**Painting robot for public works depots**

**Who and why**
- Depots repaint doors, sign panels and locker fronts by hand, with uneven film and operators in the mist.
- They need a floor-standing cartesian robot that carries one air spray gun.
- Depots buy by tender: figures are checked at acceptance, and wear parts must be standard, with several suppliers.
- Volume: 120 a year.

**Work**
- Panels 550 mm wide and 800 mm high, sprayed at a steady 600 mm/s level. Upright moves at 400 mm/s.
- Panels hang on both sides of an aisle; the gun turns to face either side under power.
- A second aisle lies at right angles, left or right as the room dictates. One machine serves both, without being moved.
- Gun tilts by hand, 40° up and down, without tools.
- Gun and fittings: up to 2 kg.
- One shift, 1,500 hours a year.

**Room**
- Height up to 2.3 m; feet within 1.1 m square.
- Nothing that moves passes 1.7 m from the machine's centre.
- Up to 100 kg. The sealed booth floor can't be drilled.

**Supplies and surroundings**
- 220 V single-phase, 16 A; 1,650 W of drives. The control cabinet stands apart.
- Air at 0.5 MPa and paint at 0.1 MPa, by 8 mm hoses. The gun's ports are G1/4.
- Waterborne paint only; constant mist.

**Safety and service**
- On a stop or power loss, spraying ends and the gun keeps its height.
- Electrical equipment to IEC 60204-1.
- Belts and bearings changed on site with hand tools.

**Maker**
- A general machine builder with welding, machining, sheet metal, sawing and assembly. Outside suppliers offer castings, forgings, mouldings, extrusions, gears, printing and finishing.

The designer's answer:

**What the work asks**

1. **Strokes.** I allow 700 mm level. With ramps of 6 m/s², 600 mm/s takes 0.6² / (2 × 6) = 30 mm at each end, which leaves 640 mm of steady travel for a 550 mm panel. The upright stroke is 900 mm, which puts the nozzle 620 to 1,520 mm above the floor.

2. **The hard case is tipping.** The floor can't be drilled, and the arm brakes at full height at both ends of its stroke. This sets the ramps, not the motors.

**One mast for two aisles**

3. **Turning column.** A portal needs posts on both sides of the panel, and a second portal for the second aisle. One column that turns 180° serves both.

4. **The arm slides through its carriage.** A fixed boom with a travelling gun would always stand over a metre out, even while it turns past hung panels. The sliding arm draws the wrist in from 1,087 to 387 mm, and its rail ends 262 mm behind the wrist. The price is a tail that swings at 1.45 m.

5. **Height adds up from the floor.** Foot plate 450, bearing block 82, folded bellows with frames 150, carriage 170, stroke 900, bellows 150 and head 98 make 2,000 mm. The lid and its screw heads bring it to 2,015.

**Standing free**

6. **Cross base.** Eight 40 × 80 profiles, in pairs, put four feet 495 mm from the centre. The tipping edge lies 495 / √2 = 350 mm out. At 72 kg, with the mass centre an estimated 60 mm off while the arm is drawn in, 72 × 9.81 × 0.290 / 1.677 m = 122 N of arm thrust lifts two feet. The arm's estimated 12.5 kg at 6 m/s² asks 75 N. Legs 90 mm shorter would lift at 93 N and leave only 18 in hand. Quick stops use the same ramp.

**Turning without loading a gearbox shaft**

7. **Slewing ring.** The wrist end, about 4 kg at 1.087 m, gives 43 N m. The 75 N thrust, 1.28 m above the ring, gives 96. On a bare 14 mm gearhead shaft, 139 N m would mean 139,000 / 269 mm³ = 517 MPa. A 200 mm four-point ring takes the moment instead, and the cables rise through its bore.

8. **Gear and pinion.** 90 and 18 teeth, module 2.5, follow a 40:1 gearhead. The pinion has two 6005 bearings of its own, so the gearhead gives torque only. Both gears are C45.

**Lifting 20 kg in paint mist**

9. **Guides.** Two size 20 rails carry four sealed blocks, 90 mm apart in height. The wrist's 43 N m becomes 474 N, shared by two rails. Above and below the carriage, bellows of 36 folds cover rails and belt, and shut to 142 mm.

10. **Drive.** A motor straight on the lift shaft would stand 245 mm out in front, and its 3:1 gearhead would give 302 N against 196 N of weight. I lay the motor beside the column and add a short belt, 24 to 40 teeth, for 5:1 in all. A jack bolt tensions it. At the rated 450 N it pulls 337 N, and about 900 N at peak; it is rated for 1,200. A screen no wider than its foot would leave gaps of up to 14 mm beside the jack bolt, and the bare motor stand one of up to 19 mm at its far end. So the screen there widens above its bend and laps bearing block and motor stand, and a strip on the stand leaves at most 7 mm to the foot housing. Slits 5.5 mm high stay at the screen's foot.

**Arm and wrist**

11. **Beam.** A 50 × 50 profile with one rail runs in two blocks 230 mm apart. With the arm out, the wrist end alone loads the rear block with 39.2 N × 1,037 / 230 = 177 N. The belt is clamped in toothed pads, so no cord is pierced.

12. **Wrist.** The hub runs in two 6803 bearings in an 18 mm tip plate, behind a lip seal. Two 60-tooth rosettes hold the tilt in 6° steps. One turn of the M8 wing screw opens 1.25 mm, and the teeth stand 0.8 mm high.

**What each axis needs and gets**

- Swivel: about 10 kg m² brought to 30°/s in half a second needs 10.5 N m; the drive is limited to 50 rated. 1,000 rpm at the motor.
- Lift: 196 N of weight; 2.4 N m × 5 / 0.02387 m = 503 N before losses, rated 450. 500 mm/s at 1,000 rpm.
- Arm: 75 N; the motor's 1.27 × 3 / 0.0191 = 199 N would lift two feet, so the torque limit in its drive is locked at 0.6 N m, or 94 N. Should friction take more than the 19 N between, ramps down to 2.4 m/s² still leave 550 mm steady. 800 mm/s at 1,200 rpm.
- Wrist: its axis is upright, so weight asks no torque; 0.32 × 10 = 3.2 N m, rated 3.

**Stops, leads and hoses**

13. **End of travel.** Switches trip 3 mm past each stroke, and rubber buffers stand at 25 mm. Pins and screws stop both turning axes.

14. **Leads and hoses.** Leads enter at one connector on the pedestal. Two drag chains serve carriage and arm. Air and paint have self-sealing couplings on the column, and their hoses run outside it. A push-in fitting joins the 8 mm paint hose to the gun's G1/4 port. A braid earths the gun.

**Making 120 a year**

- Sawn 6063 slot profile: legs, pedestal, column, arm, drive spacer. The sections come with their slots and, except the arm's, their screw ports.
- Laser-cut plate, then bored or drilled: foot plate, carriage plate, motor stand. Seats that fix gear centres share a set-up.
- Folded sheet: 5052 bends at its own thickness inside up to 3 mm, and at 7.5 mm for 5 mm sheet. The gun bracket is drilled after folding. The foot housing is 304.
- Milled 6061: bearing block, head, tip plate, end blocks.
- Turned: shafts, rollers, hubs, flange. The gears are then hobbed.
- Printed PA12: the two gear guards, too hollow to fold and too few for a mould.
- Bought: servos, gearheads, guides, slewing ring, bearings, belts, chains, bellows, gun, valves, sensors.

**Assembly**

1. Bolt legs and pedestal together; add end blocks, feet and flange.
2. Fit slewing ring, gear and hub.
3. Build column, foot plate and rails on the bench; stand them up and add the front gear guard.
4. Add bearing block, head, lift belt and carriage; then bellows.
5. Fit the swivel drive with the rear gear guard, then the lift drive and foot housing.
6. Add saddles, arm drive, arm and its belt; then the apron.
7. Fit chains, valves, wrist and gun; connect and test.

For service, the apron comes off with two screws and the foot housing with four. Bellows ends are screwed on.

**Check against the brief**

- Panel 550 × 800: met, 640 steady and 900.
- Speeds: met, 800 and 500 mm/s.
- Second aisle on either hand: met, 180°, with stops 15° beyond.
- Gun faces both sides: met, 180° exactly.
- Tilt: met, 48° up and more down.
- 2 kg: met on drive torque; arm droop to be tested.
- Height: met, 2,015 mm. Feet: met, 1,090 mm.
- Moving radius: met, 1.47 m at the buffer.
- Mass: met by estimate, 72 kg, perhaps 82; to be weighed.
- No floor fixings: missed so far, as an arm that runs into its buffer may rock the machine. By estimate the set ramps leave 47 N in hand; to be tested.
- 1,650 W, hoses and both of the gun's ports: met. Supply: not shown yet. 1,650 / 220 = 7.5 A leaves out the drives' losses and power factor, and the 24 V supply; the mains current must be worked out from their data and kept within 16 A.
- Stop and power loss: spraying ends, met, since vented air releases the trigger. Height: to be tested; the brake must hold 0.94 N m. Broken belt: missed so far, as it would still drop the carriage. A fall arrester on the carriage must grip a lift rail when either belt breaks; its room has to be worked out.
- Mist: to be tested. The carriage plate has two windows and open sides, and the arm's rail is open, so both rely on sealed blocks.
- 1,500 hours a year, site service and IEC 60204-1: to be tested.
- Standard wear parts: met for ball bearings, guides and belts; missed for the bellows, which are made to size. The buyer must say whether several makers working to one drawing will do. A second source for the slewing ring is to be confirmed.

**Trade-offs I accept.** Arm and swivel have no brakes and can be pushed by hand when off. Solvent paint would need explosion-protected equipment.

**Risks to remove.** The arm motor can push harder than the base can stand, so safety from tipping rests on the drive settings: the ramps and the locked torque limit. A runaway at 800 mm/s still meets the buffer at about 0.6 m/s, and an arm that loses power coasts into it unbraked; either may rock the machine. Shock absorbers in place of the arm's rubber buffers must keep every such stop below 95 N, over a fifth under the estimated 122 N. From 0.8 m/s that takes at least 12.5 × 0.8² / (2 × 95) = 0.042 m, and the rubber is only 25 mm long; the absorbers' type and room have still to be worked out.

**Open points**, not yet in the model that follows:
- Holding up release: fall arrester, shock absorbers.
- Also due before release: answer on the bellows, mains current.

design.py (build123d, millimetres) builds the pieces and their assembly, and ends with product, the parts list, where each made piece names the folder of its shop programs. Part 1 of 5:

FILE: design.py
"""XY spray painting machine: cross base, swivelling column, belt lift, sliding arm, gun swivel and one air spray gun."""

import math
from collections import defaultdict
from contextlib import contextmanager
from functools import cache

from build123d import *


X, Y, Z = Vector(1, 0, 0), Vector(0, 1, 0), Vector(0, 0, 1)
FRONT = -Y
CUT = Mode.SUBTRACT

# Threads (ISO 261), clearance holes (ISO 273) and counterbores
PITCH = {3: 0.5, 4: 0.7, 5: 0.8, 6: 1, 8: 1.25, 12: 1, 16: 2, 17: 1}
G18, G14 = (9.73, 0.907), (13.16, 1.337)  # G1/8 and G1/4: diameter and pitch
CLEAR = {3: 3.4, 4: 4.5, 5: 5.5, 6: 6.6, 8: 9}
COUNTERBORE = {3: 6.5, 4: 8, 5: 10, 6: 11, 8: 15}
KEYS = {8: (3, 1.4), 10: (3, 1.4), 14: (5, 2.3), 19: (6, 2.8), 20: (6, 2.8)}  # DIN 6885, by shaft: width, depth in the hub
BEARINGS = {"6000": (10, 26, 8), "6004": (20, 42, 12), "6005": (25, 47, 12), "6201": (12, 32, 10), "6803": (17, 26, 5)}

# Slot 8 profiles and their fittings
SLOT_MOUTH, SLOT_LIP, SLOT_WIDE, SLOT_DEEP, SLOT_WALL, CORE_D, CORE_TAP = 8.2, 3, 16, 12.5, 1.5, 6.8, 24
GRID, HEAVY_WALL = 40, 2
NUT_W, NUT_T = 15, 6
BRACKET, BRACKET_W, BRACKET_T, BRACKET_HOLE = 30, 28, 5, 18

# Base
LEG_Z, LEG_H, LEG_L = 95, 80, 410
LEG_TOP, LEG_BOTTOM = LEG_Z + LEG_H / 2, LEG_Z - LEG_H / 2
PEDESTAL, FLANGE_Z = 120, 350
PEDESTAL_CORES = [(x, y) for x in (-GRID, GRID) for y in (-GRID, GRID)]
LEG_END = PEDESTAL / 2 + LEG_L
END_L, END_H, END_FLOOR, CAP_T, CAP_L, STUD_AT = 48, 78, 8, 1, 50, 25
END_HOLES = [(x, y) for x in (-GRID, GRID) for y in (-GRID / 2, GRID / 2)]
END_POCKET, END_POCKET_X = (41, 70, 8.5), 35.5
END_GROOVE_W, END_GROOVE_D, END_GROOVE_L = 6, 2, 30
SOLE_T, SOLE_REACH = 6, 100
SOLE_HOLES = [(85, -GRID), (85, GRID)]
RIB_T, RIB_H, RIB_TOP, RIB_TOE, RIB_SEAT, RIB_HOLES = 15, 210, 33, 24, 20, (-30, -150)
CONNECTOR_Z, SOCKET_PITCH, SOCKET_W, SOCKET_FLOOR, CABLE_HOLE = 250, 60, 66, 4, 50
SIGNAL_Z, POWER_Z = (CONNECTOR_Z + s * SOCKET_PITCH / 2 for s in (-1, 1))
CONNECTOR_HOLES = [(x, y) for x in (-GRID, GRID) for y in (-57, 57)]
FLANGE_D, FLANGE_T, FLANGE_FLOOR, RING_SEAT = 255, 15, 10, 39
STOP_R, STOP_ANGLES, HOME_R = 116, (156, 278), 117
TAB_T, TAB_R, TAB_ANGLES, TAB_HOLE_R, TAB_HOLE_ANGLES, EARTH_AT = 6, (100, 146), (148, 214), 114, (168, 202), (137, 182)

# Swivel. Everything above it is laid out in the column's frame, which stands SWIVEL degrees from the cross.
SWIVEL = 44
TURN = Rot(0, 0, SWIVEL)
RING_D, RING_RACE, RING_BORE, RING_H, RING_STEP = 200, 165, 130, 25, 2
RING_Z = FLANGE_Z + RING_SEAT
OUTER_PCD, INNER_PCD, INNER_ANGLES = 183, 146, (60, 90, 120, 240, 270, 300)
MODULE, GEAR_TEETH, PINION_TEETH, GEAR_W, PINION_W, PINION_L, BACKLASH = 2.5, 90, 18, 15, 18, 49, 0.1
GEAR_Z = RING_Z + RING_H
PINION_Y, PINION_Z, PINION_JOURNAL, PINION_SEAT = MODULE * (GEAR_TEETH + PINION_TEETH) / 2, GEAR_Z - 1, 21.5, (21, 14)
GEAR_WEB, GEAR_SKIRT = 7, 4
DECK_Z, DECK_T, DECK_LEFT, DECK_RIGHT = 450, 10, -121, 293
HUB_R, REGISTER = (62, 81), 1.5
HUB_H = DECK_Z - DECK_T + REGISTER - GEAR_Z - RING_STEP
ADAPTER, ADAPTER_T, ADAPTER_HOLES = 96, 15, 78
SPIGOT_D, SPIGOT_L, SPIGOT_LIP = 56, 18, (43, 2)
DOG_ANGLE, DOG_R, DOG_W, DOG_H, DOG_TOE = -7, (106, 123, 140), 44, 71, 12
DOG_HOLES = [(sum(DOG_R[1:]) / 2, y) for y in (-13, 13)]
GUARD_R, GUARD_WALL, GUARD_H, GUARD_EAR, GUARD_SPLIT = 120.5, 2.5, 35, 4, 3
FRONT_EARS, REAR_EARS = [(-94, -94), (94, -94)], [(-39, PINION_Y), (39, PINION_Y)]
DECK_EARTH, EARTH_D, EARTH_CLIP_Z, EARTH_CLIP_EYE = (62, 60), 3.5, 560, (14, 5)  # a clip takes the swivel's twist off the earth lug

# Servos: frame, length, pilot, bolt circle, screw, shaft. Gearheads: the same at the output, then the shaft's length.
SERVO_100, SERVO_400, SERVO_750 = (40, 100, 30, 46, 4, 8), (60, 100, 50, 70, 5, 14), (80, 150, 70, 90, 6, 19)
SWIVEL_GEARHEAD, LIFT_GEARHEAD = (60, 135, 50, 70, 5, 14, 35), (90, 95, 80, 100, 6, 20, 50)
ARM_GEARHEAD, WRIST_GEARHEAD = (60, 80, 50, 70, 5, 14, 35), (42, 53, 35, 50, 3, 10, 26)
MOTOR_FLANGE, MOTOR_SHAFT, PILOT_H, SEAM = 8, 25, 2, 0.6
SOCKET_H, PLUG_GRIP, PLUG_H = 2, 6, 18
POWER_PLUG, ENCODER_PLUG = (17, 45), (12, 10)  # thread, and distance from the motor's end

# Size 20 guides
RAIL_H, RAIL_PITCH, RAIL_SEAT, GUIDE_H, GUIDE_W, GUIDE_L = 17.5, 60, 9, 30, 44, 77.5
GUIDE_HOLES, GUIDE_THREAD = [(x, y) for x in (-18, 18) for y in (-16, 16)], 6  # HGH20CA: four M5 x 6

# Column and lift
COLUMN_W, COLUMN_D, COLUMN_TOP, RAIL_X = 140, 80, 2010, 50
FACE_Y = -COLUMN_D / 2
COLUMN_CORES = [(x, y) for x in (-RAIL_X, RAIL_X) for y in (-GRID / 2, GRID / 2)]
COLUMN_OUTLET_Z, LEAD_HOLE, LEAD_DROP = 780, 7, 35
DATUM_X, DATUM_W, DATUM_H = RAIL_X - 10, 3, 1.5  # the rails lie against two extruded ledges, which also locate head and bearing block
DATUM_PLAY = 0.4  # a side, over the ledges as extruded
COUPLING_Z, COUPLING_AT, COUPLING_HOLES, COUPLING_T = {"Paint": 570, "Air": 700}, (25, 24), (-40, -20), 3
LIFT_DOWN, LIFT_UP = 540, 360
TRIP, OVERRUN = 3, 25  # a limit switch trips, and a buffer is met, so far past the end of a stroke
LIFT_RAIL_L = 1150
BELT_PITCH, BELT_T, BELT_CORD, LIFT_BELT_W, ARM_BELT_W = 5, 2, 0.57, 25, 15  # HTD 5M; the belts' teeth are left off, but for those in the arm's clamps
LIFT_TEETH, SMALL_TEETH, LARGE_TEETH = 30, 24, 40
LIFT_R, SMALL_R, LARGE_R = (round(n * BELT_PITCH / math.tau - BELT_CORD, 1) for n in (LIFT_TEETH, SMALL_TEETH, LARGE_TEETH))
LIFT_BELT_Y, DRIVE_BELT_Y, SHAFT_Z, IDLER_Z = -57, -145, 480, 1954
CHANNEL_W, CHANNEL_D, BOLT_SEAT = 64, 33, 61
BLOCK_H, BLOCK_D, BLOCK_BOLTS, BLOCK_SHOULDER, SHOULDER_D, COVER_PCD, COVER_T = 82, 82, (-16, 22), 36, 36, 56, 3
SHAFT_Y, SHAFT_L, END_PLAY, KEY_L, KEY_DEEP = -43, 129, 0.2, 20, 3.5
SHAFT_KEYS = (SHAFT_Y - LIFT_BELT_Y, SHAFT_Y - DRIVE_BELT_Y)
SHAFT_RINGS = ((28, 5), (79, 9))  # each pulley stands against a distance ring and a bearing: start and length
HEAD_Z, HEAD_H, HEAD_D, HEAD_BOLTS, LID_T = 1902, 98, 70, (-32, 34), 10
AXLE_D, AXLE_Y, TENSION, TENSION_AT, IDLER_FLANGE_T, IDLER_PCD = 24, -44, 3, (38, 49), 8, 52
AXLE_SLOT = AXLE_D + 0.4
LID_HOLES = [(-30, 52), (30, 52)]
HEAD_POCKET, HEAD_POCKET_AT, HEAD_POCKET_D = (24, 44, 8.5), (54, 1), 46
DRIVE_CENTRES, MOTOR_Z, MOTOR_Y = 209.6, 496, -110  # centres of a 580 belt
MOTOR_X = math.sqrt(DRIVE_CENTRES**2 - (MOTOR_Z - SHAFT_Z) ** 2)
STAND_W, STAND_H, STAND_T, STAND_HOLES = 136, 107, 12, (-56, 56)
STAND_TONGUE = (11, 2)
STAND_Y, STAND_GROOVE, JACK_L = MOTOR_Y - STAND_T / 2, (STAND_TONGUE[0] + 0.2, 1.5), 80
PULLEY_WELL_X, PULLEY_WELL_Y, PULLEY_WELL_D = (-24, 48), -126, 7
HOUSING_T, HOUSING_Y, HOUSING_Z, HOUSING_H, HOUSING_D, HOUSING_EYE, HOUSING_SCREWS = 1.2, -180, 420, 101, 75, 62, (-165, -135)
HOUSING_EYE_DROP, GLASS_D, GLASS_T = 6, 80, 3  # a glass behind the eye keeps fingers from the pulley
SCREEN_X, SCREEN_Y, SCREEN_W, SCREEN_H, SCREEN_FACE, SCREEN_HOLES = (-95.5, 105.5), -106, 49, 69, 18, (-15, 15)
WIDE_SCREEN_W, WIDE_SCREEN_STEP, WIDE_SCREEN_FACE = 92, 5.5, 19  # stands 1 in front of bearing block and motor stand
STAND_STRIP, STAND_STRIP_HOLES = (46, 80, -45, 22), [(60, -15), (60, 15)]
BELLOWS_W, BELLOWS_FRONT, BELLOWS_BACK, BELLOWS_GAP, FOLD, FRAME_T = 230, -130, -32, 148, 25, 2
FRAME_HOLES, FRAME_EARS, EAR, END_W = [(-62, -76), (62, -76)], [(-96, -22), (96, -22)], 10, 22
POST_AT, POST_L, BUFFER_D, BUFFER_L = (-40, -76), 100, 20, 25
SWITCH_L, SWITCH_W, SWITCH_H, SWITCH_EYE, SWITCH_PLUG = 46, 18, 19, 34, (-15, 0, 8)

# Carriage
CARRIAGE_Z, CARRIAGE_H, CARRIAGE_T, GUIDE_SPREAD = 1307, 170, 12, 45
CARRIAGE_BACK = FACE_Y - GUIDE_H
CARRIAGE_Y = CARRIAGE_BACK - CARRIAGE_T
LIFT_GUIDES = [(x, z) for x in (-RAIL_X, RAIL_X) for z in (-GUIDE_SPREAD, GUIDE_SPREAD)]
LIFT_GUIDE_HOLES = [(x + v, z + u) for x, z in LIFT_GUIDES for u, v in GUIDE_HOLES]
LIFT_DOG_L, LIFT_DOG_W, LIFT_DOG_T, LIFT_DOG_HOLES = 40, 20, 8, [(0, -7), (0, 7)]
LIFT_LIMITS = (-LIFT_DOWN - TRIP - LIFT_DOG_L / 2, LIFT_UP + TRIP + LIFT_DOG_L / 2)
LIFT_SWITCHES = [CARRIAGE_Z - SWITCH_EYE + z for z in (LIFT_LIMITS[0], LIFT_LIMITS[1] - 100, LIFT_LIMITS[1])]
RELIEF_X, RELIEF_W, RELIEF_D = -21.5, 12, 4
GRIP_Z, GRIP_L, GRIP_D, JAW_T, ANCHOR_T, JAW_HOLES, ANCHOR_HOLES = 128, 74, 27, 8, 12, (-28, 28), (-14, 14)
JAW_SQUEEZE = 0.5  # with its heel screwed home, the jaw presses so far into the belt's back
JAW_BED = JAW_T + JAW_SQUEEZE
GRIP_X = LIFT_R + BELT_T
GROOVE_W, GROOVE_D, JAW_GROOVES, PAD_GROOVES = 3, 2.2, 14, 8
SADDLE_X, SADDLE_W, SADDLE_H, SADDLE_D, SADDLE_BOLTS, SADDLE_SEATS = (-50, 180), 50, 84, 38, (-31, 31), (9, 13.5)
SPACER_AT, DRIVE_PLATE_T = (50, 1246), 10
SPACER_CORES = [(SPACER_AT[0] + x, SPACER_AT[1]) for x in (-GRID, 0, GRID)]
JUNCTION_AT, JUNCTION_HOLES, JUNCTION_GLANDS, CARRIAGE_EARTH = (115, 1316), (-28, 28), (5, 17, 29), (220, 1330)
UPSTAND_HOLES, SHEET_T, POST_TUBE = [(160, 1378), (225, 1378)], 5, (14, 7, 35)
CARRIAGE_CLIP, COLUMN_CLIPS, CLIP_EYE = (-84, 1358), (900, 1532), (14, 8)

# Arm
ARM, ARM_Y, ARM_Z, ARM_TIP, ARM_L, ARM_STROKE = 50, -175, 1317, -710, 1790, 350
ARM_FRONT, ARM_BACK, ARM_BOTTOM, ARM_TOP = ARM_Y - ARM / 2, ARM_Y + ARM / 2, ARM_Z - ARM / 2, ARM_Z + ARM / 2
ARM_RAIL_L, ARM_RAIL_X = 1080, sum(SADDLE_X) / 2
STOP_L, STOP_W, STOP_H, STOP_POST, STOP_BOLT, STOP_SEAT, BUFFER_H = 42, 20, 52, 18, 30, 20, 41
PAD_L, PAD_W, PAD_H, PAD_T, PAD_HOLES, PAD_X = 80, 35, 10, 4, (10, 30), (-480, 870)
KEEPER_T, KEEPER_HOLES, KEEPER_LAND = 5, [(x, y) for x in (-30, -10) for y in (-13, 13)], PAD_T + BELT_T - 0.2
JACK_BLOCK_L, JACK_GAP, JACK_HOLES = 18, 6, (-13, 13)
ARM_BELT_Z = ARM_BOTTOM - PAD_T - BELT_T
PULLEY_AT, ROLLER_R = (148, 1240), 16
ROLLER_Z = ARM_BELT_Z - ROLLER_R
ROLLER_X = [PULLEY_AT[0] + s * (SMALL_R + BELT_T + ROLLER_R) for s in (-1, 1)]
DRIVE_PLATE_Y = ARM_BACK - DRIVE_PLATE_T
APRON_X, APRON_Z, APRON_T, APRON_D, APRON_POST_X = (-80, 208), (1209, 1289), 3, 34, 18
ARM_SWITCHES, ARM_SWITCH_Y, ARM_SWITCH_Z = [x for x, _ in SPACER_CORES], -110, SPACER_AT[1] + GRID / 2  # limit in, limit out and home
ARM_DOG_L, ARM_DOG_Y, ARM_DOG_T, ARM_DOG_HOLES = 60, (-6.5, 23.5), 4, (-18, 18)
ARM_DOGS = [(x + s * (ARM_STROKE + TRIP + ARM_DOG_L / 2), ARM_BACK - 5.5) for x, s in zip(ARM_SWITCHES, (-1, 1))]
VALVE_X, VALVE_HOLES, VALVE_T, VALVE_SEAT = (-551, -329), (-22, 22), 22, 15
VALVE_INLET, BRANCH_Z = (-46, 22, VALVE_T / 2), (6.5, 18.5)
STRIP_X, SHORT_STRIP_X, SHORT_STRIP_L = -207, (ARM_TIP, -492), 50

# Drag chains, 25 x 57 inside
CHAIN_H, CHAIN_W, CHAIN_PLATE, CHAIN_FLOOR, CHAIN_HOLES = 35, 57, 3.3, 3, (45, 70)
ARM_CHAIN_R, ARM_CHAIN_X, ARM_CHAIN_Y, ARM_CHAIN_LINKS = 72.5, 637, -170, (19, 8)
ARM_CHAIN_Z = ARM_TOP + 0.5 + CHAIN_H / 2 + ARM_CHAIN_R
SHELF_Z = ARM_CHAIN_Z + ARM_CHAIN_R - CHAIN_H / 2
LIFT_CHAIN_R, LIFT_CHAIN_X, LIFT_CHAIN_Z, LIFT_CHAIN_LINKS = 60.5, 218, 1720, (12, 4)
LIFT_CHAIN_Y = CARRIAGE_Y - SHEET_T - CHAIN_H / 2 + LIFT_CHAIN_R
ARM_LAP, LIFT_LAP, CHAIN_LUGS, LIFT_CHAIN_HOLES, OUTRIGGER_T = 7, 8, (-45, 45), (24, 40), 6
ARM_LINK, LIFT_LINK = (2 * r * math.sin(math.pi / 8) for r in (ARM_CHAIN_R, LIFT_CHAIN_R))
SHELF_HOLES = [ARM_CHAIN_X - ARM_CHAIN_LINKS[1] * ARM_LINK - s for s in CHAIN_HOLES]
ARM_CHAIN_HOLES = [ARM_CHAIN_X - ARM_CHAIN_LINKS[0] * ARM_LINK - s for s in CHAIN_HOLES]
HANGER_HOLES = [LIFT_CHAIN_Z - LIFT_CHAIN_LINKS[1] * LIFT_LINK - s for s in LIFT_CHAIN_HOLES]
OUTRIGGER_Z = LIFT_CHAIN_Z - (LIFT_CHAIN_LINKS[0] - 0.5) * LIFT_LINK
PAINT_LANE = 196
OUTRIGGER_CLIP = PAINT_LANE + CLIP_EYE[0]  # holds the paint hose behind the arm motor's way

# Wrist and gun; the gun's sizes count from the wrist's axis and the nozzle's
WRIST_X, GUN_Z = -737, 1160
TIP_NOSE, TIP_TAIL, TIP_T, TONGUE_T, TIP_BOLTS, TIP_RING, TIP_SEAT = 28, 97, 18, 9, (47, 82), 1, 4
WRIST_BEARING_SEAT, WRIST_JOURNAL = 25.99, 16.99  # M7 and g6 for the 6803 bearings: tight in the tip plate, sliding on the hub and clear of its shoulder
WRIST_PIN, WRIST_PIN_R, WRIST_SWING, WRIST_GROOVE = (4, 10), 17.5, 100, (5, 4.5)
WRIST_SWITCH_AT, WRIST_SWITCH_HOLES, TIP_EARTHS = (36, -17), (16, 27), [(64.5, 17), (88, 17)]
HANGER_T, HANGER_TOP, HANGER_X, HANGER_Y, HANGER_BORE, HUB_PCD = 5, 1273, (-29, 55), 25, 20.5, 31
GUN_W, PIVOT, TRIGGER_PIN, TRIGGER_STROKE = 28, (32, -27), (10, -18), 10
ROSETTE_D, ROSETTE_TEETH, ROSETTE_PCD, ROSETTE_H, TOOTH_H = 32, 60, 18, (HANGER_Y - GUN_W / 2) / 2, 1
FIXED_ROSETTE_HOLES, GUN_ROSETTE_HOLES = ([(PIVOT[0] + s * u * ROSETTE_PCD / 2, PIVOT[1] + s * v * ROSETTE_PCD / 2) for s in (-1, 1)] for u, v in ((1, 0), (0, 1)))
GUN_EARTH, LUG_WAY, LUG_RIB, AIR_INLET, REGULATOR_L = (68, -8), 5.1, 1.5, (83, 0, -37), 25
PAINT_INLET, PAINT_FITTING_L, PAINT_HOSE_STOP = (-17, 0, -35), 20, 12
CLAMP_T, CLAMP_HOLES = 6, [(14, 3), (64, 4)]
CLAMP_OUTLINE = [(3, 11), (9, -45), (-8, -45), (-8, -53), (75, -53), (75, -45), (58, -45), (62, -26), (75, 13), (47, 18)]
LEDGE_X, LEDGE_Z, LEDGE_D = (-8, 75), (-53, -45), 17
CYLINDER_AT, CYLINDER_L, CYLINDER_H, CYLINDER_HOLES, ROD_OUT = (15, -25, -65), 60, 24, (40, 53), 16
FINGER_T, FINGER_HOLES = 6, (-5, 5)
STAY_FOOT, STAY_ANGLE, STAY_L, STAY_BLOCK_T, STAY_EYES = (104, -13), 57, 158, 20, (124, 142)
STAY_HOLES = [(12, -15), (48, -13)]


def polar(r, angle):
    return (r * math.cos(math.radians(angle)), r * math.sin(math.radians(angle)))


def circle_of(d, count=4, start=45):
    return [polar(d / 2, start + 360 * k / count) for k in range(count)]


def square_of(side):
    return [(x * side / 2, y * side / 2) for x in (-1, 1) for y in (-1, 1)]


def row_of(count, pitch):
    return [(k - (count - 1) / 2) * pitch for k in range(count)]


def rail_holes(length):
    return row_of(int((length - 30) // RAIL_PITCH) + 1, RAIL_PITCH)


def level(points, z):
    return [(x, y, z) for x, y in points]


def aim(point, way=Z, x=None):
    """A place at point, with its z along way."""
    return Location(Plane(origin=point, z_dir=way, x_dir=x if x is not None else Y if abs(way.X) > 0.1 else X))


def broken(corners, size=0.5):
    """A turned section (r, z), anticlockwise, with a lead-in chamfer on each outside corner."""
    out = []
    for a, b, c in zip(corners[-1:] + corners[:-1], corners, corners[1:] + corners[:1]):
        u, v = Vector(*b) - Vector(*a), Vector(*c) - Vector(*b)
        if b[0] and min(u.length, v.length) > 2 * size and u.normalized().cross(v.normalized()).Z > 0.9:
            out += [(round(p.X, 3), round(p.Y, 3)) for p in (Vector(*b) - u.normalized() * size, Vector(*b) + v.normalized() * size)]
        else:
            out.append(b)
    return out


# Sections of the turned pieces. Bearing journals are k5 where they turn and g6 where they stand; housings H7 or, where they turn, M7; the wrist's fits are the other way round.
FLANGE_SECTION = broken([(30, 0), (FLANGE_D / 2, 0), (FLANGE_D / 2, FLANGE_T), (103, FLANGE_T), (103, RING_SEAT + 2), (RING_D / 2 + 0.1, RING_SEAT + 2),
                         (RING_D / 2 + 0.1, RING_SEAT), (RING_RACE / 2 + 1, RING_SEAT), (RING_RACE / 2 + 1, FLANGE_FLOOR), (30, FLANGE_FLOOR)])
SWIVEL_HUB_SECTION = broken([(HUB_R[0], -4), (RING_BORE / 2 - 0.02, -4), (RING_BORE / 2 - 0.02, 0), (HUB_R[1] - 0.02, 0), (HUB_R[1] - 0.02, HUB_H), (HUB_R[0], HUB_H)])
GEAR_TIP, PINION_TIP = (MODULE * (n + 2) / 2 for n in (GEAR_TEETH, PINION_TEETH))
GEAR_SECTION = [(83, 0), (RING_D / 2 + 0.02, 0), (RING_D / 2 + 0.02, 0.5 - GEAR_SKIRT), (RING_D / 2 + 0.52, -GEAR_SKIRT), (105, -GEAR_SKIRT), (105, 0), (GEAR_TIP, 0), (GEAR_TIP, GEAR_W),
                (102.5, GEAR_W), (102.5, GEAR_WEB), (83, GEAR_WEB)]
PINION_SECTION = [(PINION_SEAT[0] / 2, 0), (PINION_TIP, 0), (PINION_TIP, PINION_W), (14.5, PINION_W), (14.5, PINION_JOURNAL), (12.505, PINION_JOURNAL), (12.505, PINION_L - 0.5),
                  (12.005, PINION_L), (7.5, PINION_L), (7, PINION_L - 0.5), (7, PINION_SEAT[1]), (PINION_SEAT[0] / 2, PINION_SEAT[1])]
GUARD_SECTION = [(102.5, -GUARD_H), (GUARD_R, -GUARD_H), (GUARD_R, 0), (99, 0), (99, -GUARD_WALL), (GUARD_R - GUARD_WALL, -GUARD_WALL), (GUARD_R - GUARD_WALL, GUARD_WALL - GUARD_H),
                 (102.5, GUARD_WALL - GUARD_H)]
SHAFT_SECTION = broken([(0, 0), (9.98, 0), (9.98, 31), (10.005, 32), (10.005, 45), (12.5, 45), (12.5, 67), (10.005, 67), (10.005, 80), (9.98, 81), (9.98, SHAFT_L), (0, SHAFT_L)])
IDLER_SECTION = broken([(15.995, 0), (26.5, 0), (26.5, 1), (LIFT_R, 1), (LIFT_R, 27), (26.5, 27), (26.5, 28), (13.5, 28), (13.5, 25), (15.995, 25)])
IDLER_GROOVE, AXLE_GROOVE, PIN_GROOVE = (33.7, 3.7, 1.3), (11.5, 2.9, 1.1), (9.6, 22, 1.1)  # DIN 472 and DIN 471: diameter, start, width
AXLE_L = 76
AXLE_SECTION = broken([(0, 0), (5.995, 0), (5.995, 24), (8.5, 24), (8.5, 29), (AXLE_D / 2 - 0.05, 29), (AXLE_D / 2 - 0.05, AXLE_L), (0, AXLE_L)])
IDLER_BOSS = 30
IDLER_FLANGE_SECTION = broken([(AXLE_D / 2, 0), (36, 0), (36, IDLER_FLANGE_T), (16, IDLER_FLANGE_T), (16, IDLER_BOSS), (4.5, IDLER_BOSS), (4.5, 10), (AXLE_D / 2, 10)])
ROLLER_L, ROLLER_GROOVE = 22, (27.2, 18, 1.3)  # DIN 472
ROLLER_SECTION = broken([(11, 0), (ROLLER_R, 0), (ROLLER_R, ROLLER_L), (12.995, ROLLER_L), (12.995, 2), (11, 2)])
ROLLER_PIN_L, ROLLER_COLLAR = 35, 6
ROLLER_PIN_SECTION = broken([(0, 0), (7, 0), (7, ROLLER_COLLAR), (4.995, ROLLER_COLLAR), (4.995, ROLLER_PIN_L), (0, ROLLER_PIN_L)], 0.3)
WRIST_HUB_L, WRIST_FLANGE = 28, 7  # the flange's rim is chamfered, to clear the gun bracket's bend
WRIST_HUB_SECTION = broken([(5, 0), (20, 0), (20, WRIST_FLANGE - 1), (18, WRIST_FLANGE), (10, WRIST_FLANGE), (10, 17.5), (WRIST_JOURNAL / 2, 17.5), (WRIST_JOURNAL / 2, WRIST_HUB_L), (5, WRIST_HUB_L)], 0.3)
STAY_D, STAY_SOCKET, STAY_PIN = 12, 22, 12
STAY_SECTION = broken([(0, -STAY_SOCKET), (STAY_D / 2, -STAY_SOCKET), (STAY_D / 2, 85), (12, 125), (12, STAY_L), (0, STAY_L)], 0.7)


# Features; each works on the part that is being built.

def block(x0, x1, y0, y1, z0, z1, mode=Mode.ADD):
    with Locations(((x0 + x1) / 2, (y0 + y1) / 2, (z0 + z1) / 2)):
        Box(abs(x1 - x0), abs(y1 - y0), abs(z1 - z0), mode=mode)


def rods(points, way, d, length, mode=Mode.ADD, end=None):
    """Cylinders from each point along way; with end, cones to that diameter."""
    foot = (Align.CENTER, Align.CENTER, Align.MIN)
    with Locations(*[aim(p, way) for p in points]):
        if end is None:
            Cylinder(d / 2, length, align=foot, mode=mode)
        else:
            add(Solid.make_cone(d / 2, end / 2, length), mode=mode)


def disc(d, z0, z1, mode=Mode.ADD):
    rods([(0, 0, z0)], Z, d, z1 - z0, mode)


def outline(corners, radius=0, plane=Plane.XY):
    """A polygon as a sketch, with all its corners rounded by radius."""
    turning = sum(a[0] * b[1] - a[1] * b[0] for a, b in zip(corners, corners[1:] + corners[:1]))
    with BuildSketch(plane) as sketch:
        Polygon(*(corners if turning > 0 else corners[::-1]), align=None)
        if radius:
            fillet(sketch.vertices(), radius)
    return sketch.sketch


def hexagon(flats, z0, z1, mode=Mode.ADD):
    extrude(outline(circle_of(flats / math.cos(math.pi / 6), 6, 0), plane=Plane.XY.offset(z0)), z1 - z0, mode=mode)


def turned(section, mode=Mode.ADD):
    revolve(outline(section, plane=Plane.XZ), Axis.Z, mode=mode)


hole_table = []  # every drilled hole, for the drilling programs


def drill(points, way, d, depth, seat=None, sink=None):
    """Holes through a wall of that depth; seat: a counterbore's diameter and depth; sink: a countersink's diameter."""
    rods(points, way, d, depth, CUT)
    if seat:
        rods(points, way, *seat, CUT)
    if sink:
        rods(points, way, sink, sink / 2, CUT, end=0)
    hole_table.extend(dict(at=Vector(p), way=way, d=d, depth=depth, seat=seat, sink=sink, through=True) for p in points)


def blind(points, way, d, depth):
    """Drilled holes that end in the drill's point."""
    rods(points, way, d, depth, CUT)
    rods([Vector(p) + way * depth for p in points], way, d, 0.3 * d, CUT, end=0)
    hole_table.extend(dict(at=Vector(p), way=way, d=d, depth=depth, through=False) for p in points)


def tap(points, way, m, depth, through=False):
    """Tapped holes; a blind one is drilled three pitches deeper."""
    core, deep = round(m - PITCH[m] + 0.01, 1), depth if through else depth + 3 * PITCH[m]
    rods(points, way, m, depth, CUT)
    if not through:
        rods(points, way, core, deep, CUT)
        rods([Vector(p) + way * deep for p in points], way, core, 0.3 * core, CUT, end=0)
    hole_table.extend(dict(at=Vector(p), way=way, d=core, depth=deep, tap=m, thread=depth, through=through) for p in points)


def bore(z, way, d, depth, through=False, lead_in=0.5, centre=(0, 0), grade="H7"):
    """A bored seat, with a chamfer at its mouth."""
    rods([(*centre, z)], way, d, depth, CUT)
    rods([(*centre, z)], way, d + 2 * lead_in, lead_in, CUT, end=d)
    hole_table.append(dict(at=Vector(*centre, z), way=way, d=d, depth=depth, bored=lead_in, grade=grade, through=through))


def ream(points, way, d, depth):
    """Reamed holes through a wall, for dowels that are pressed in."""
    rods(points, way, d, depth, CUT)
    hole_table.extend(dict(at=Vector(p), way=way, d=round(d - 0.2, 1), depth=depth, ream=d, through=True) for p in points)


def seams(d, heights):
    """The joints between the parts of a round case."""
    for z in heights:
        turned([(d / 2 - SEAM, z), (d / 2 + SEAM, z), (d / 2 + SEAM, z + SEAM), (d / 2 - SEAM, z + SEAM)], CUT)


def keyed_bore(d, z0, z1):
    width, depth = KEYS[d]
    disc(d, z0, z1, CUT)
    block(0, d / 2 + depth, -width / 2, width / 2, z0, z1, CUT)


def keyed_shaft(d, z0, z1):
    width, depth = KEYS[d]
    turned(broken([(0, z0), (d / 2 - 0.01, z0), (d / 2 - 0.01, z1 + 1), (0, z1 + 1)]))
    block(0, d / 2 + depth - 0.2, -width / 2 + 0.01, width / 2 - 0.01, z0 + 2, z1 - 3)


def bend_of(t):
    """Inside radius and k factor; thick 5052-H32 takes 1.5 t."""
    return (1.5 * t, 0.43) if t > 3 else (t, 0.38)


def setback(t):
    """The outside radius: a square bend starts so far from the flange's outside."""
    return bend_of(t)[0] + t


def allowance(t):
    """Length in the flat of a square bend."""
    radius, k = bend_of(t)
    return math.pi / 2 * (radius + k * t)


def unfolded(face, height, t):
    """Where a flange's point lies in the flat: the flange's outside stands at face, the point so high above the sheet's underside."""
    return face + height - 2 * setback(t) + allowance(t)


def fold(flat, t, bends):
    """Sheet metal from its flat pattern. Each bend (way, face) turns up a flange whose outside stands at face along way."""
    base, outside = flat, setback(t)
    for way, face in bends:
        hinge = aim(way * (face - outside), Z, way)
        beyond = (hinge.inverse() * flat) & outline([(0, -2000), (2000, -2000), (2000, 2000), (0, 2000)])
        zone = outline([(-1, -2000), (allowance(t), -2000), (allowance(t), 2000), (-1, 2000)])
        span = (beyond & zone).bounding_box()
        edge = outline([(span.min.Y, 0), (span.max.Y, 0), (span.max.Y, t), (span.min.Y, t)], plane=Plane.YZ)
        add(hinge * revolve(edge, Axis((0, 0, outside), -Y), 90, mode=Mode.PRIVATE))
        add(hinge * aim((outside, 0, outside - allowance(t)), -X, Z) * extrude(beyond - zone, t, dir=Z, mode=Mode.PRIVATE))
        base -= hinge * beyond
    extrude(base, t, dir=Z)


def slotted_section(w, h, wall, front, back, sides, cores, web=SLOT_WALL):
    """A hollow slot 8 profile. front, back and sides say where the slots lie; cores are the screw ports."""
    slots = [Pos(x, -h / 2) for x in front] + [Pos(x, h / 2) * Rot(0, 0, 180) for x in back] + [Pos(s * w / 2, y) * Rot(0, 0, s * 90) for y in sides for s in (-1, 1)]
    knee = SLOT_LIP + NUT_T + 0.2
    room = [(SLOT_MOUTH / 2, -1), (SLOT_MOUTH / 2, SLOT_LIP), (SLOT_WIDE / 2, SLOT_LIP), (SLOT_WIDE / 2, knee), (4.7, SLOT_DEEP)]
    shell = [(SLOT_WIDE / 2 + web, 0), (SLOT_WIDE / 2 + web, knee + 0.4 * web), (4.7 + 0.4 * web, SLOT_DEEP + web)]
    room, shell = (outline(half + [(-x, y) for x, y in half[::-1]]) for half in (room, shell))
    with BuildSketch() as section:
        RectangleRounded(w, h, 2)
        Rectangle(w - 2 * wall, h - 2 * wall, mode=CUT)
        add([place * shell for place in slots])
        for x, y in cores:
            with Locations((x, y)):
                Rectangle(13, 13)
            for u, v in square_of(16):
                if sum((place.position - Vector(x + u, y + v)).length < 15 for place in slots) == 2:
                    with Locations((x + u, y + v)):
                        Rectangle(4.4, 4.4)
            with Locations((x, y)):
                Circle(CORE_D / 2, mode=CUT)
        add([place * room for place in slots], mode=CUT)
    return section.sketch


def gear_section(teeth):
    """Involute teeth of 20 degrees, the first on +x."""
    pitch = MODULE * teeth / 2
    base, root, tip = pitch * math.cos(math.radians(20)), pitch - 1.25 * MODULE, pitch + MODULE
    involute = lambda r: math.tan(math.acos(min(base / r, 1))) - math.acos(min(base / r, 1))
    half = lambda r: math.degrees((math.pi * MODULE / 2 - BACKLASH) / (2 * pitch) + involute(pitch) - involute(r))
    radii = [max(base, root) + (tip - max(base, root)) * f for f in (0, 0.15, 0.4, 0.7, 1)]
    with BuildSketch() as section:
        with BuildLine():
            for mid in (360 * k / teeth for k in range(teeth)):
                for side in (-1, 1):
                    Spline(*[polar(r, mid + side * half(r)) for r in radii])
                    if base > root:
                        Line(polar(root, mid + side * half(root)), polar(base, mid + side * half(base)))
                Line(polar(tip, mid - half(tip)), polar(tip, mid + half(tip)))
                Line(polar(root, mid + half(root)), polar(root, mid + 360 / teeth - half(root)))
        make_face()
    return section.sketch


# Base

@cache
def leg_section():
    return slotted_section(GRID, LEG_H, 1.6, [0], [0], (-GRID / 2, GRID / 2), [(0, -GRID / 2), (0, GRID / 2)])


@cache
def make_leg():
    with BuildPart() as part:
        extrude(leg_section(), LEG_L)
        tap([(0, y, LEG_L) for y in (-GRID / 2, GRID / 2)], -Z, 8, CORE_TAP)
    return part.part


def pedestal_section():
    slots = (-GRID, 0, GRID)
    return slotted_section(PEDESTAL, PEDESTAL, HEAVY_WALL, slots, slots, slots, PEDESTAL_CORES, HEAVY_WALL)


@cache
def make_pedestal():
    length = FLANGE_Z - LEG_BOTTOM
    with BuildPart() as part:
        extrude(pedestal_section(), length)
        tap(level(PEDESTAL_CORES, 0), Z, 8, CORE_TAP)
        tap(level(PEDESTAL_CORES, length), -Z, 8, CORE_TAP)
        drill([(0, PEDESTAL / 2, z - LEG_BOTTOM) for z in (SIGNAL_Z, POWER_Z)], -Y, CABLE_HOLE, 15)
    return part.part


@cache
def make_sole_plate():
    with BuildPart() as part:
        corners = [Vector(SOLE_REACH, y).rotate(Axis.Z, a) for a in (0, 90, 180, 270) for y in (-55, 55)]
        extrude(outline([(p.X, p.Y) for p in corners], 5), SOLE_T)
        rods([Vector(*p).rotate(Axis.Z, a) for a in (0, 90, 180, 270) for p in SOLE_HOLES] + level(PEDESTAL_CORES, 0), Z, CLEAR[8], SOLE_T, CUT)
        disc(80, 0, SOLE_T, CUT)
    return part.part


@cache
def make_end_block():
    with BuildPart() as part:
        block(-PEDESTAL / 2, PEDESTAL / 2, -END_H / 2, END_H / 2, 0, END_L)
        with BuildSketch(Plane.XY.offset(END_FLOOR)):
            with Locations((-END_POCKET_X, 0), (END_POCKET_X, 0)):
                RectangleRounded(*END_POCKET)
        extrude(amount=END_L, mode=CUT)
        for s in (-1, 1):
            with BuildSketch(Plane.YZ.offset(s * PEDESTAL / 2)):
                with Locations(*[(y, 0) for y in row_of(2, GRID)]):
                    SlotCenterToCenter(2 * END_GROOVE_L, END_GROOVE_W, rotation=90)
            extrude(amount=-s * END_GROOVE_D, mode=CUT)
        drill(level(END_HOLES, 0), Z, CLEAR[8], END_FLOOR)
        drill([(0, END_H / 2, STUD_AT)], -Y, 17.5, END_H)
    return part.part


def leg_cap_flat():
    with BuildSketch() as flat:
        RectangleRounded(PEDESTAL, 2 * unfolded(LEG_H / 2, CAP_L, CAP_T), 1)
        with Locations(*[(0, s * unfolded(LEG_H / 2, CAP_L - STUD_AT, CAP_T)) for s in (-1, 1)]):
            Circle(8.75, mode=CUT)
    return flat.sketch, CAP_T, [(Y, LEG_H / 2), (-Y, LEG_H / 2)]


@cache
def make_leg_cap():
    flat = leg_cap_flat()
    with BuildPart() as part:
        fold(*flat)
    return part.part


@cache
def make_pedestal_rib():
    with BuildPart() as part:
        extrude(outline([(0, 0), (0, -RIB_H), (RIB_TOE, -RIB_H), (RIB_TOP, 0)], 1), RIB_T)
        drill([(RIB_TOP, y, RIB_T / 2) for y in RIB_HOLES], -X, CLEAR[5], RIB_TOP, seat=(COUNTERBORE[5], RIB_TOP - RIB_SEAT))
    return part.part


@cache
def make_flange():
    with BuildPart() as part:
        turned(FLANGE_SECTION)
        drill(level(PEDESTAL_CORES, 0), Z, CLEAR[8], FLANGE_FLOOR)
        tap(level(circle_of(OUTER_PCD, 8, 22.5), RING_SEAT), -Z, 6, 18)
        tap(level([polar(STOP_R, a) for a in STOP_ANGLES], 0), Z, 8, FLANGE_T, through=True)
        tap(level([polar(TAB_HOLE_R, a) for a in TAB_HOLE_ANGLES], 0), Z, 5, FLANGE_T, through=True)
        tap([(HOME_R, 0, 0)], Z, 12, FLANGE_T, through=True)  # M12 x 1 proximity switch
    return part.part


@cache
def make_earthing_tab():
    first, last = TAB_ANGLES
    with BuildPart() as part:
        with BuildSketch() as sector:
            Circle(TAB_R[1])
            Circle(TAB_R[0], mode=CUT)
            Polygon((0, 0), polar(300, first), polar(300, last), align=None, mode=Mode.INTERSECT)
            fillet(sector.vertices(), 6)
            with Locations(*[polar(TAB_HOLE_R, a) for a in TAB_HOLE_ANGLES]):
                Circle(CLEAR[5] / 2, mode=CUT)
        extrude(amount=TAB_T)
        tap([(*polar(*EARTH_AT), 0)], Z, 5, TAB_T, through=True)
    return part.part


# Swivel

@cache
def make_swivel_gear():
    """Its skirt centres it on the slewing ring."""
    with BuildPart() as part:
        turned(GEAR_SECTION)
        with BuildSketch():
            Circle(GEAR_TIP + 1)
            add(gear_section(GEAR_TEETH), mode=CUT)
        extrude(amount=GEAR_W, mode=CUT)
        drill(level(circle_of(OUTER_PCD, 8, 22.5), GEAR_WEB), -Z, CLEAR[6], GEAR_WEB)
    return part.part


@cache
def make_swivel_pinion():
    """Its hub runs in two bearings of its own, which take the tooth force off the gearhead's shaft."""
    with BuildPart() as part:
        turned(PINION_SECTION)
        disc(2 * PINION_TIP + 2, 0, PINION_W, CUT)
        extrude(gear_section(PINION_TEETH), PINION_W)
        disc(PINION_SEAT[0], 0, PINION_SEAT[1], CUT)
        keyed_bore(14, 0, PINION_L)
    return part.part


@cache
def make_swivel_hub():
    with BuildPart() as part:
        turned(SWIVEL_HUB_SECTION)
        drill(level([polar(INNER_PCD / 2, a) for a in INNER_ANGLES], HUB_H), -Z, CLEAR[6], HUB_H)
    return part.part


def foot_plate_flat():
    nose = HOUSING_Y + 5
    plate = outline([(DECK_LEFT, nose), (DECK_RIGHT, nose), (DECK_RIGHT, -85), (112, 42), (60, 90), (60, 295), (-28, 295), (-104, 45), (DECK_LEFT, -70)], 5)
    window = outline([(122, -92), (235, -92), (235, -78), (172, -34), (122, -42)], 6)
    with BuildSketch() as flat:
        add(plate)
        add(window, mode=CUT)
        with Locations((0, 0), (0, PINION_Y)):
            Circle(SPIGOT_D / 2, mode=CUT)
        with Locations(*[(MOTOR_X + x, STAND_Y) for x in STAND_HOLES]):
            SlotCenterToCenter(2 * TENSION, 7.5, mode=CUT)
    return flat.sketch


def pulley_well():
    (x0, x1), y0 = PULLEY_WELL_X, HOUSING_Y - 10
    return outline([(x0, y0), (x1, y0), (x1, PULLEY_WELL_Y), (x0, PULLEY_WELL_Y)], 8.5)


def stand_groove():
    """Guides the motor stand square to the belt while it is tensioned."""
    start = MOTOR_X - STAND_W / 2 - TENSION
    with BuildSketch() as slot:
        SlotCenterPoint(((start + DECK_RIGHT + 2) / 2, STAND_Y), (start, STAND_Y), STAND_GROOVE[0])
    return slot.sketch


@cache
def make_foot_plate():
    """The register for the swivel hub and the seat for the pinion's adapter are cut in one set-up, which fixes the gears' centres."""
    flat, well, guide = foot_plate_flat(), pulley_well(), stand_groove()
    with BuildPart() as part:
        extrude(flat, DECK_T, dir=Z)
        turned([(HUB_R[0] - 1, 0), (HUB_R[1], 0), (HUB_R[1], REGISTER), (HUB_R[0] - 1, REGISTER)], CUT)
        bore(0, Z, SPIGOT_D, DECK_T, through=True, centre=(0, PINION_Y))
        extrude(Pos(0, 0, DECK_T) * well, PULLEY_WELL_D, dir=-Z, mode=CUT)
        extrude(Pos(0, 0, DECK_T) * guide, STAND_GROOVE[1], dir=-Z, mode=CUT)
        drill(level(COLUMN_CORES, DECK_T), -Z, CLEAR[8], DECK_T)
        drill(level([polar(INNER_PCD / 2, a) for a in INNER_ANGLES], DECK_T), -Z, CLEAR[6], DECK_T, sink=13.5)
        tap([(s * (COLUMN_W / 2 + BRACKET_HOLE), y, DECK_T) for s in (-1, 1) for y in (-GRID / 2, GRID / 2)], -Z, 8, DECK_T, through=True)
        tap(level([(x, PINION_Y + y) for x, y in square_of(ADAPTER_HOLES)], DECK_T), -Z, 6, DECK_T, through=True)
        drill([Vector(x, y, DECK_T).rotate(Axis.Z, DOG_ANGLE) for x, y in DOG_HOLES], -Z, CLEAR[8], DECK_T)
        tap(level(FRONT_EARS + REAR_EARS + [(mid + x, SCREEN_Y) for mid in SCREEN_X for x in SCREEN_HOLES], DECK_T), -Z, 4, DECK_T, through=True)
        tap([(*DECK_EARTH, DECK_T)], -Z, 5, DECK_T, through=True)
        for x, way in ((DECK_LEFT, X), (DECK_RIGHT, -X)):
            tap([(x, y, DECK_T / 2) for y in HOUSING_SCREWS], way, 4, 11)
    return part.part


@cache
def make_swivel_dog():
    """Its toe reaches under the gear guard, passes the home switch, and meets a stop screw 15 degrees past either limit."""
    toe, neck, back = DOG_R
    with BuildPart() as part:
        block(toe, back, -DOG_W / 2, DOG_W / 2, -DOG_H, 0)
        block(toe, neck, -DOG_W / 2, DOG_W / 2, DOG_TOE - DOG_H, 0, CUT)
        tap(level(DOG_HOLES, 0), -Z, 8, 18)
    return part.part


def guard_half(side, ears):
    """Half of the channel that turns with the column and shuts the gear's teeth in all round."""
    turned(GUARD_SECTION)
    block(-GUARD_R, GUARD_R, GUARD_SPLIT + side * 0.2, -side * GUARD_R, -GUARD_H, 0, CUT)
    with BuildSketch() as lugs:
        for x, y in ears:
            root = polar(GUARD_R - 5, math.degrees(math.atan2(y, x)))
            SlotCenterPoint(((x + root[0]) / 2, (y + root[1]) / 2), (x, y), 16)
    extrude(lugs.sketch, GUARD_EAR, dir=-Z)
    rods(level(ears, 0), -Z, CLEAR[4], GUARD_EAR, CUT)


@cache
def make_gear_guard():
    with BuildPart() as part:
        guard_half(-1, FRONT_EARS)
    return part.part


@cache
def make_pinion_guard():
    inner = SPIGOT_D / 2 + 0.5
    with BuildPart() as part:
        guard_half(1, REAR_EARS)
        for r, start, depth, mode in ((inner + GUARD_WALL, GEAR_TIP, GUARD_H, Mode.ADD), (inner, HUB_R[1], GUARD_H - GUARD_WALL, CUT)):
            rods([(0, PINION_Y, 0)], -Z, 2 * r, depth, mode)
            block(-r, r, start, PINION_Y, -depth, 0, mode)
    return part.part


def adapter_section():
    return outline(circle_of(ADAPTER * math.sqrt(2)), 5)


@cache
def make_swivel_adapter():
    """Its spigot stands in the foot plate's seat and holds the pinion's bearings, with 0.5 of end play each way."""
    _, _, pilot, pcd, m, *_ = SWIVEL_GEARHEAD
    with BuildPart() as part:
        extrude(adapter_section(), ADAPTER_T)
        disc(SPIGOT_D - 0.03, -SPIGOT_L, 0)
        chamfer(part.edges().sort_by(Axis.Z)[0], 0.5)
        bore(ADAPTER_T, -Z, pilot, PILOT_H + 1)  # 60 frame gearhead
        bore(ADAPTER_T - PILOT_H - 1, -Z, BEARINGS["6005"][1], ADAPTER_T - PILOT_H - 1 + SPIGOT_L - SPIGOT_LIP[1])
        disc(SPIGOT_LIP[0], -SPIGOT_L, 0, CUT)
        tap(level(circle_of(pcd), ADAPTER_T), -Z, m, ADAPTER_T, through=True)
        drill(level(square_of(ADAPTER_HOLES), ADAPTER_T), -Z, CLEAR[6], ADAPTER_T)
    return part.part


# Column and lift. Blocks and plates on the column have their z toward the front and their y upward.

def column_section():
    hollow = slotted_section(COLUMN_W, COLUMN_D, HEAVY_WALL, (-RAIL_X, 0, RAIL_X), (-RAIL_X, RAIL_X), (-GRID / 2, GRID / 2), COLUMN_CORES, HEAVY_WALL)
    with BuildSketch() as section:
        add(hollow)
        with Locations(*[(s * (DATUM_X - DATUM_W / 2), FACE_Y) for s in (-1, 1)]):
            Rectangle(DATUM_W, 2 * DATUM_H)
    return section.sketch


@cache
def make_column():
    with BuildPart() as part:
        extrude(column_section(), COLUMN_TOP - DECK_Z)
        tap(level(COLUMN_CORES, 0), Z, 8, CORE_TAP)
        drill([(0, COLUMN_D / 2, COLUMN_OUTLET_Z - DECK_Z)], -Y, CABLE_HOLE, 3)
        drill([(0, FACE_Y + SLOT_DEEP, z - LEAD_DROP - DECK_Z) for z in LIFT_SWITCHES], Y, LEAD_HOLE, HEAVY_WALL)
    return part.part


@cache
def make_nut_strip(length):
    with BuildPart() as part:
        block(-length / 2, length / 2, -NUT_W / 2, NUT_W / 2, -NUT_T, 0)
        tap([(x, 0, 0) for x in rail_holes(length)], -Z, 5, NUT_T, through=True)
    return part.part


def make_lift_nut_strip():
    return make_nut_strip(LIFT_RAIL_L)


def make_arm_nut_strip():
    return make_nut_strip(ARM_RAIL_L)


def pulley_block(y0, y1, depth, bolts, bellows_end, way):
    """What bearing block and head share: a channel for the pulley, a rebate for the ledges, four bolts into the column, and the holes for a bellows frame and a buffer post."""
    block(-COLUMN_W / 2, COLUMN_W / 2, y0, y1, 0, depth)
    block(-CHANNEL_W / 2, CHANNEL_W / 2, y0, y1, 0, CHANNEL_D, CUT)
    block(-DATUM_X - DATUM_PLAY, DATUM_X + DATUM_PLAY, y0, y1, 0, DATUM_H + 0.5, CUT)
    drill([(x, y, depth) for x in (-RAIL_X, RAIL_X) for y in bolts], -Z, CLEAR[8], depth, seat=(COUNTERBORE[8], depth - BOLT_SEAT))
    tap([(x, bellows_end, FACE_Y - y) for x, y in FRAME_HOLES], way, 4, 10)
    tap([(POST_AT[0], bellows_end, FACE_Y - POST_AT[1])], way, 6, 12)


@cache
def make_bearing_block():
    foot = DECK_Z - SHAFT_Z
    with BuildPart() as part:
        pulley_block(foot, foot + BLOCK_H, BLOCK_D, BLOCK_BOLTS, foot + BLOCK_H, -Y)
        disc(SHOULDER_D, CHANNEL_D, BLOCK_D, CUT)
        bore(BLOCK_D, -Z, BEARINGS["6004"][1], BLOCK_D - BLOCK_SHOULDER + END_PLAY)
        tap(level(circle_of(COVER_PCD), BLOCK_D), -Z, 4, 10)
    return part.part


@cache
def make_bearing_cover():
    with BuildPart() as part:
        with BuildSketch():
            RectangleRounded(54, 54, 7)
            Circle(SHOULDER_D / 2, mode=CUT)
            with Locations(*circle_of(COVER_PCD)):
                Circle(CLEAR[4] / 2, mode=CUT)
        extrude(amount=COVER_T)
    return part.part


def keyseats():
    with BuildSketch(Plane.YZ.offset(10 - KEY_DEEP)) as seats:
        with Locations(*[(0, z) for z in SHAFT_KEYS]):
            SlotOverall(KEY_L, KEYS[20][0], rotation=90)
    return seats.sketch


@cache
def make_lift_shaft():
    with BuildPart() as part:
        turned(SHAFT_SECTION)
        extrude(keyseats(), 5, mode=CUT)
    return part.part


def head_pockets():
    with BuildSketch() as pockets:
        with Locations(*[(s * HEAD_POCKET_AT[0], HEAD_POCKET_AT[1]) for s in (-1, 1)]):
            RectangleRounded(*HEAD_POCKET)
    return pockets.sketch


@cache
def make_head():
    foot = HEAD_Z - IDLER_Z
    with BuildPart() as part:
        pulley_block(foot, foot + HEAD_H, HEAD_D, HEAD_BOLTS, foot, Y)
        extrude(head_pockets(), HEAD_POCKET_D, mode=CUT)
        with BuildSketch(Plane.XY.offset(CHANNEL_D)):
            SlotCenterToCenter(2 * TENSION, AXLE_SLOT, rotation=90)
        extrude(amount=HEAD_D, mode=CUT)
        tap(level(circle_of(IDLER_PCD, 4, 0), HEAD_D), -Z, 5, 10)
        tap([(x, foot + HEAD_H, z) for x, z in LID_HOLES], -Y, 5, 12)
        drill([(0, foot + HEAD_H, z) for z in TENSION_AT], -Y, CLEAR[5], foot + HEAD_H - AXLE_D / 2)
    return part.part

@cache
def make_head_lid():
    with BuildPart() as part:
        extrude(outline([(-COLUMN_W / 2, 0), (-COLUMN_W / 2, -HEAD_D), (COLUMN_W / 2, -HEAD_D), (COLUMN_W / 2, 0)], 1), LID_T)
        block(-DATUM_X - 1, DATUM_X + 1, -DATUM_H - 1, 0, 0, LID_T, CUT)
        drill([(x, -y, LID_T) for x, y in LID_HOLES], -Z, CLEAR[5], LID_T, sink=11.3)
        drill([(0, -y, LID_T) for y in TENSION_AT], -Z, CLEAR[5], LID_T)
    return part.part


@cache
def make_idler_pulley():
    d, z, width = IDLER_GROOVE
    with BuildPart() as part:
        turned(IDLER_SECTION)
        disc(d, z, z + width, CUT)
    return part.part


def groove(d, z, width):
    turned([(d / 2, z), (d, z), (d, z + width), (d / 2, z + width)], CUT)


@cache
def make_idler_axle():
    with BuildPart() as part:
        turned(AXLE_SECTION)
        groove(*AXLE_GROOVE)
        tap([(0, AXLE_D / 2, y + AXLE_Y - FACE_Y) for y in TENSION_AT], -Y, 5, AXLE_D, through=True)
        tap([(0, 0, AXLE_L)], -Z, 8, 13)
    return part.part


def tension_slots():
    with BuildSketch() as slots:
        with Locations(*circle_of(IDLER_PCD, 4, 0)):
            SlotCenterToCenter(2 * TENSION, CLEAR[5], rotation=90)
    return slots.sketch


@cache
def make_idler_flange():
    with BuildPart() as part:
        turned(IDLER_FLANGE_SECTION)
        extrude(tension_slots(), IDLER_FLANGE_T, mode=CUT)
    return part.part


def motor_stand_flat(stock=0):
    """stock: what the laser leaves on the foot for the mill."""
    foot, top = DECK_Z - STAND_GROOVE[1] - MOTOR_Z - stock, DECK_Z + STAND_H - MOTOR_Z
    with BuildSketch() as flat:
        with Locations((0, (foot + top) / 2)):
            Rectangle(STAND_W, top - foot)
        Circle(LIFT_GEARHEAD[2] / 2, mode=CUT)
    return flat.sketch


@cache
def make_motor_stand():
    """Its foot is a milled tongue, which slides in the foot plate's groove."""
    _, _, pilot, pcd, m, *_ = LIFT_GEARHEAD
    foot, step = DECK_Z - STAND_GROOVE[1] - MOTOR_Z, (STAND_T - STAND_TONGUE[0]) / 2
    with BuildPart() as part:
        extrude(motor_stand_flat(), STAND_T)
        for z in (0, STAND_T - step):
            block(-STAND_W / 2, STAND_W / 2, foot, foot + STAND_TONGUE[1], z, z + step, CUT)
        bore(0, Z, pilot, STAND_T, through=True)  # 90 frame gearhead
        drill(level(circle_of(pcd), 0), Z, CLEAR[m], STAND_T)
        tap([(x, foot, STAND_T / 2) for x in STAND_HOLES], Y, 6, 18)
        tap([(-STAND_W / 2, 0, STAND_T / 2)], X, 6, 19)
        tap(level(STAND_STRIP_HOLES, STAND_T), -Z, 4, STAND_T, through=True)
    return part.part


def foot_housing_flat():
    """The front lies flat, seen from inside: x as on the machine, y downward from the lift shaft."""
    t = HOUSING_T
    left, right, top, bottom = t - DECK_LEFT, DECK_RIGHT + t, HOUSING_Z + HOUSING_H - SHAFT_Z, SHAFT_Z - HOUSING_Z
    x0, x1, y0, y1 = 2 * t - left, right - 2 * t, 2 * t - top, bottom - 2 * t
    u0, u1, v0, v1 = -unfolded(left, HOUSING_D, t), unfolded(right, HOUSING_D, t), -unfolded(top, HOUSING_D, t), unfolded(bottom, 50, t)
    notch, n0, n1 = -unfolded(top, MOTOR_Y - STAND_T - 1 - HOUSING_Y, t), -COLUMN_W / 2 - 2, MOTOR_X + STAND_W / 2 + TENSION
    blank = outline([(x0, y0), (x0, v0), (n0, v0), (n0, notch), (n1, notch), (n1, v0), (x1, v0), (x1, y0), (u1, y0), (u1, y1), (x1, y1), (x1, v1), (x0, v1), (x0, y1), (u0, y1), (u0, y0)])
    with BuildSketch() as flat:
        add(blank)
        with Locations((0, HOUSING_EYE_DROP)):
            Circle(HOUSING_EYE / 2, mode=CUT)
        with Locations(*[(s * unfolded(side, y - HOUSING_Y, t), SHAFT_Z - DECK_Z + DECK_T / 2) for s, side in ((-1, left), (1, right)) for y in HOUSING_SCREWS]):
            Circle(2.5, mode=CUT)
    return flat.sketch, t, [(Y, bottom), (-Y, top), (-X, left), (X, right)]


@cache
def make_foot_housing():
    flat = foot_housing_flat()
    with BuildPart() as part:
        fold(*flat)
    return part.part


def belt_screen_flat():
    """Shuts the foot housing's back beside the bearing block, on the side away from the motor."""
    top = -unfolded(SCREEN_FACE, SCREEN_H, FRAME_T)
    blank = outline([(-SCREEN_W / 2, 8), (-SCREEN_W / 2, top), (SCREEN_W / 2, top), (SCREEN_W / 2, 8)], 2)
    with BuildSketch() as flat:
        add(blank)
        with Locations(*[(x, 0) for x in SCREEN_HOLES]):
            Circle(CLEAR[4] / 2, mode=CUT)
    return flat.sketch, FRAME_T, [(-Y, SCREEN_FACE)]


@cache
def make_belt_screen():
    flat = belt_screen_flat()
    with BuildPart() as part:
        fold(*flat)
    return part.part


def wide_belt_screen_flat():
    """The screen by the jack bolt widens above its bend, to lap bearing block and motor stand."""
    step, top = (-unfolded(WIDE_SCREEN_FACE, z, FRAME_T) for z in (WIDE_SCREEN_STEP, SCREEN_H))
    half = [(SCREEN_W / 2, 8), (SCREEN_W / 2, step), (WIDE_SCREEN_W / 2, step), (WIDE_SCREEN_W / 2, top)]
    blank = outline(half + [(-x, y) for x, y in half[::-1]], 1)
    with BuildSketch() as flat:
        add(blank)
        with Locations(*[(x, 0) for x in SCREEN_HOLES]):
            Circle(CLEAR[4] / 2, mode=CUT)
    return flat.sketch, FRAME_T, [(-Y, WIDE_SCREEN_FACE)]


@cache
def make_wide_belt_screen():
    flat = wide_belt_screen_flat()
    with BuildPart() as part:
        fold(*flat)
    return part.part


@cache
def make_stand_strip():
    """Narrows the gap between motor stand and foot housing, and slides with the stand."""
    x0, x1, y0, y1 = STAND_STRIP
    with BuildPart() as part:
        extrude(outline([(x0, y0), (x1, y0), (x1, y1), (x0, y1)], 2), FRAME_T)
        rods(level(STAND_STRIP_HOLES, 0), Z, CLEAR[4], FRAME_T, CUT)
    return part.part


def bellows_rim():
    """The outer edge that frame and bellows end share, with the ear behind the bellows."""
    x, y = FRAME_EARS[1]
    return [(BELLOWS_W / 2, BELLOWS_FRONT), (BELLOWS_W / 2, BELLOWS_BACK), (x + EAR, BELLOWS_BACK), (x + EAR, y + EAR), (x - EAR, y + EAR), (x - EAR, BELLOWS_BACK), (BELLOWS_GAP / 2, BELLOWS_BACK)]


def bellows_frame_flat():
    face = 2 * FRAME_T - BELLOWS_FRONT
    half = [(15, -unfolded(face, 12, FRAME_T)), (15, BELLOWS_FRONT), *bellows_rim(), (BELLOWS_GAP / 2, CARRIAGE_BACK), (53, CARRIAGE_BACK), (53, -100)]
    blank = outline(half + [(-x, y) for x, y in half[::-1]])
    with BuildSketch() as flat:
        add(blank)
        with Locations(*FRAME_HOLES):
            Circle(CLEAR[4] / 2, mode=CUT)
        with Locations(*FRAME_EARS):
            Circle(2.7, mode=CUT)  # M4 self-clinching nut
    return flat.sketch, FRAME_T, [(-Y, face)]


@cache
def make_bellows_frame():
    flat = bellows_frame_flat()
    with BuildPart() as part:
        fold(*flat)
    return part.part
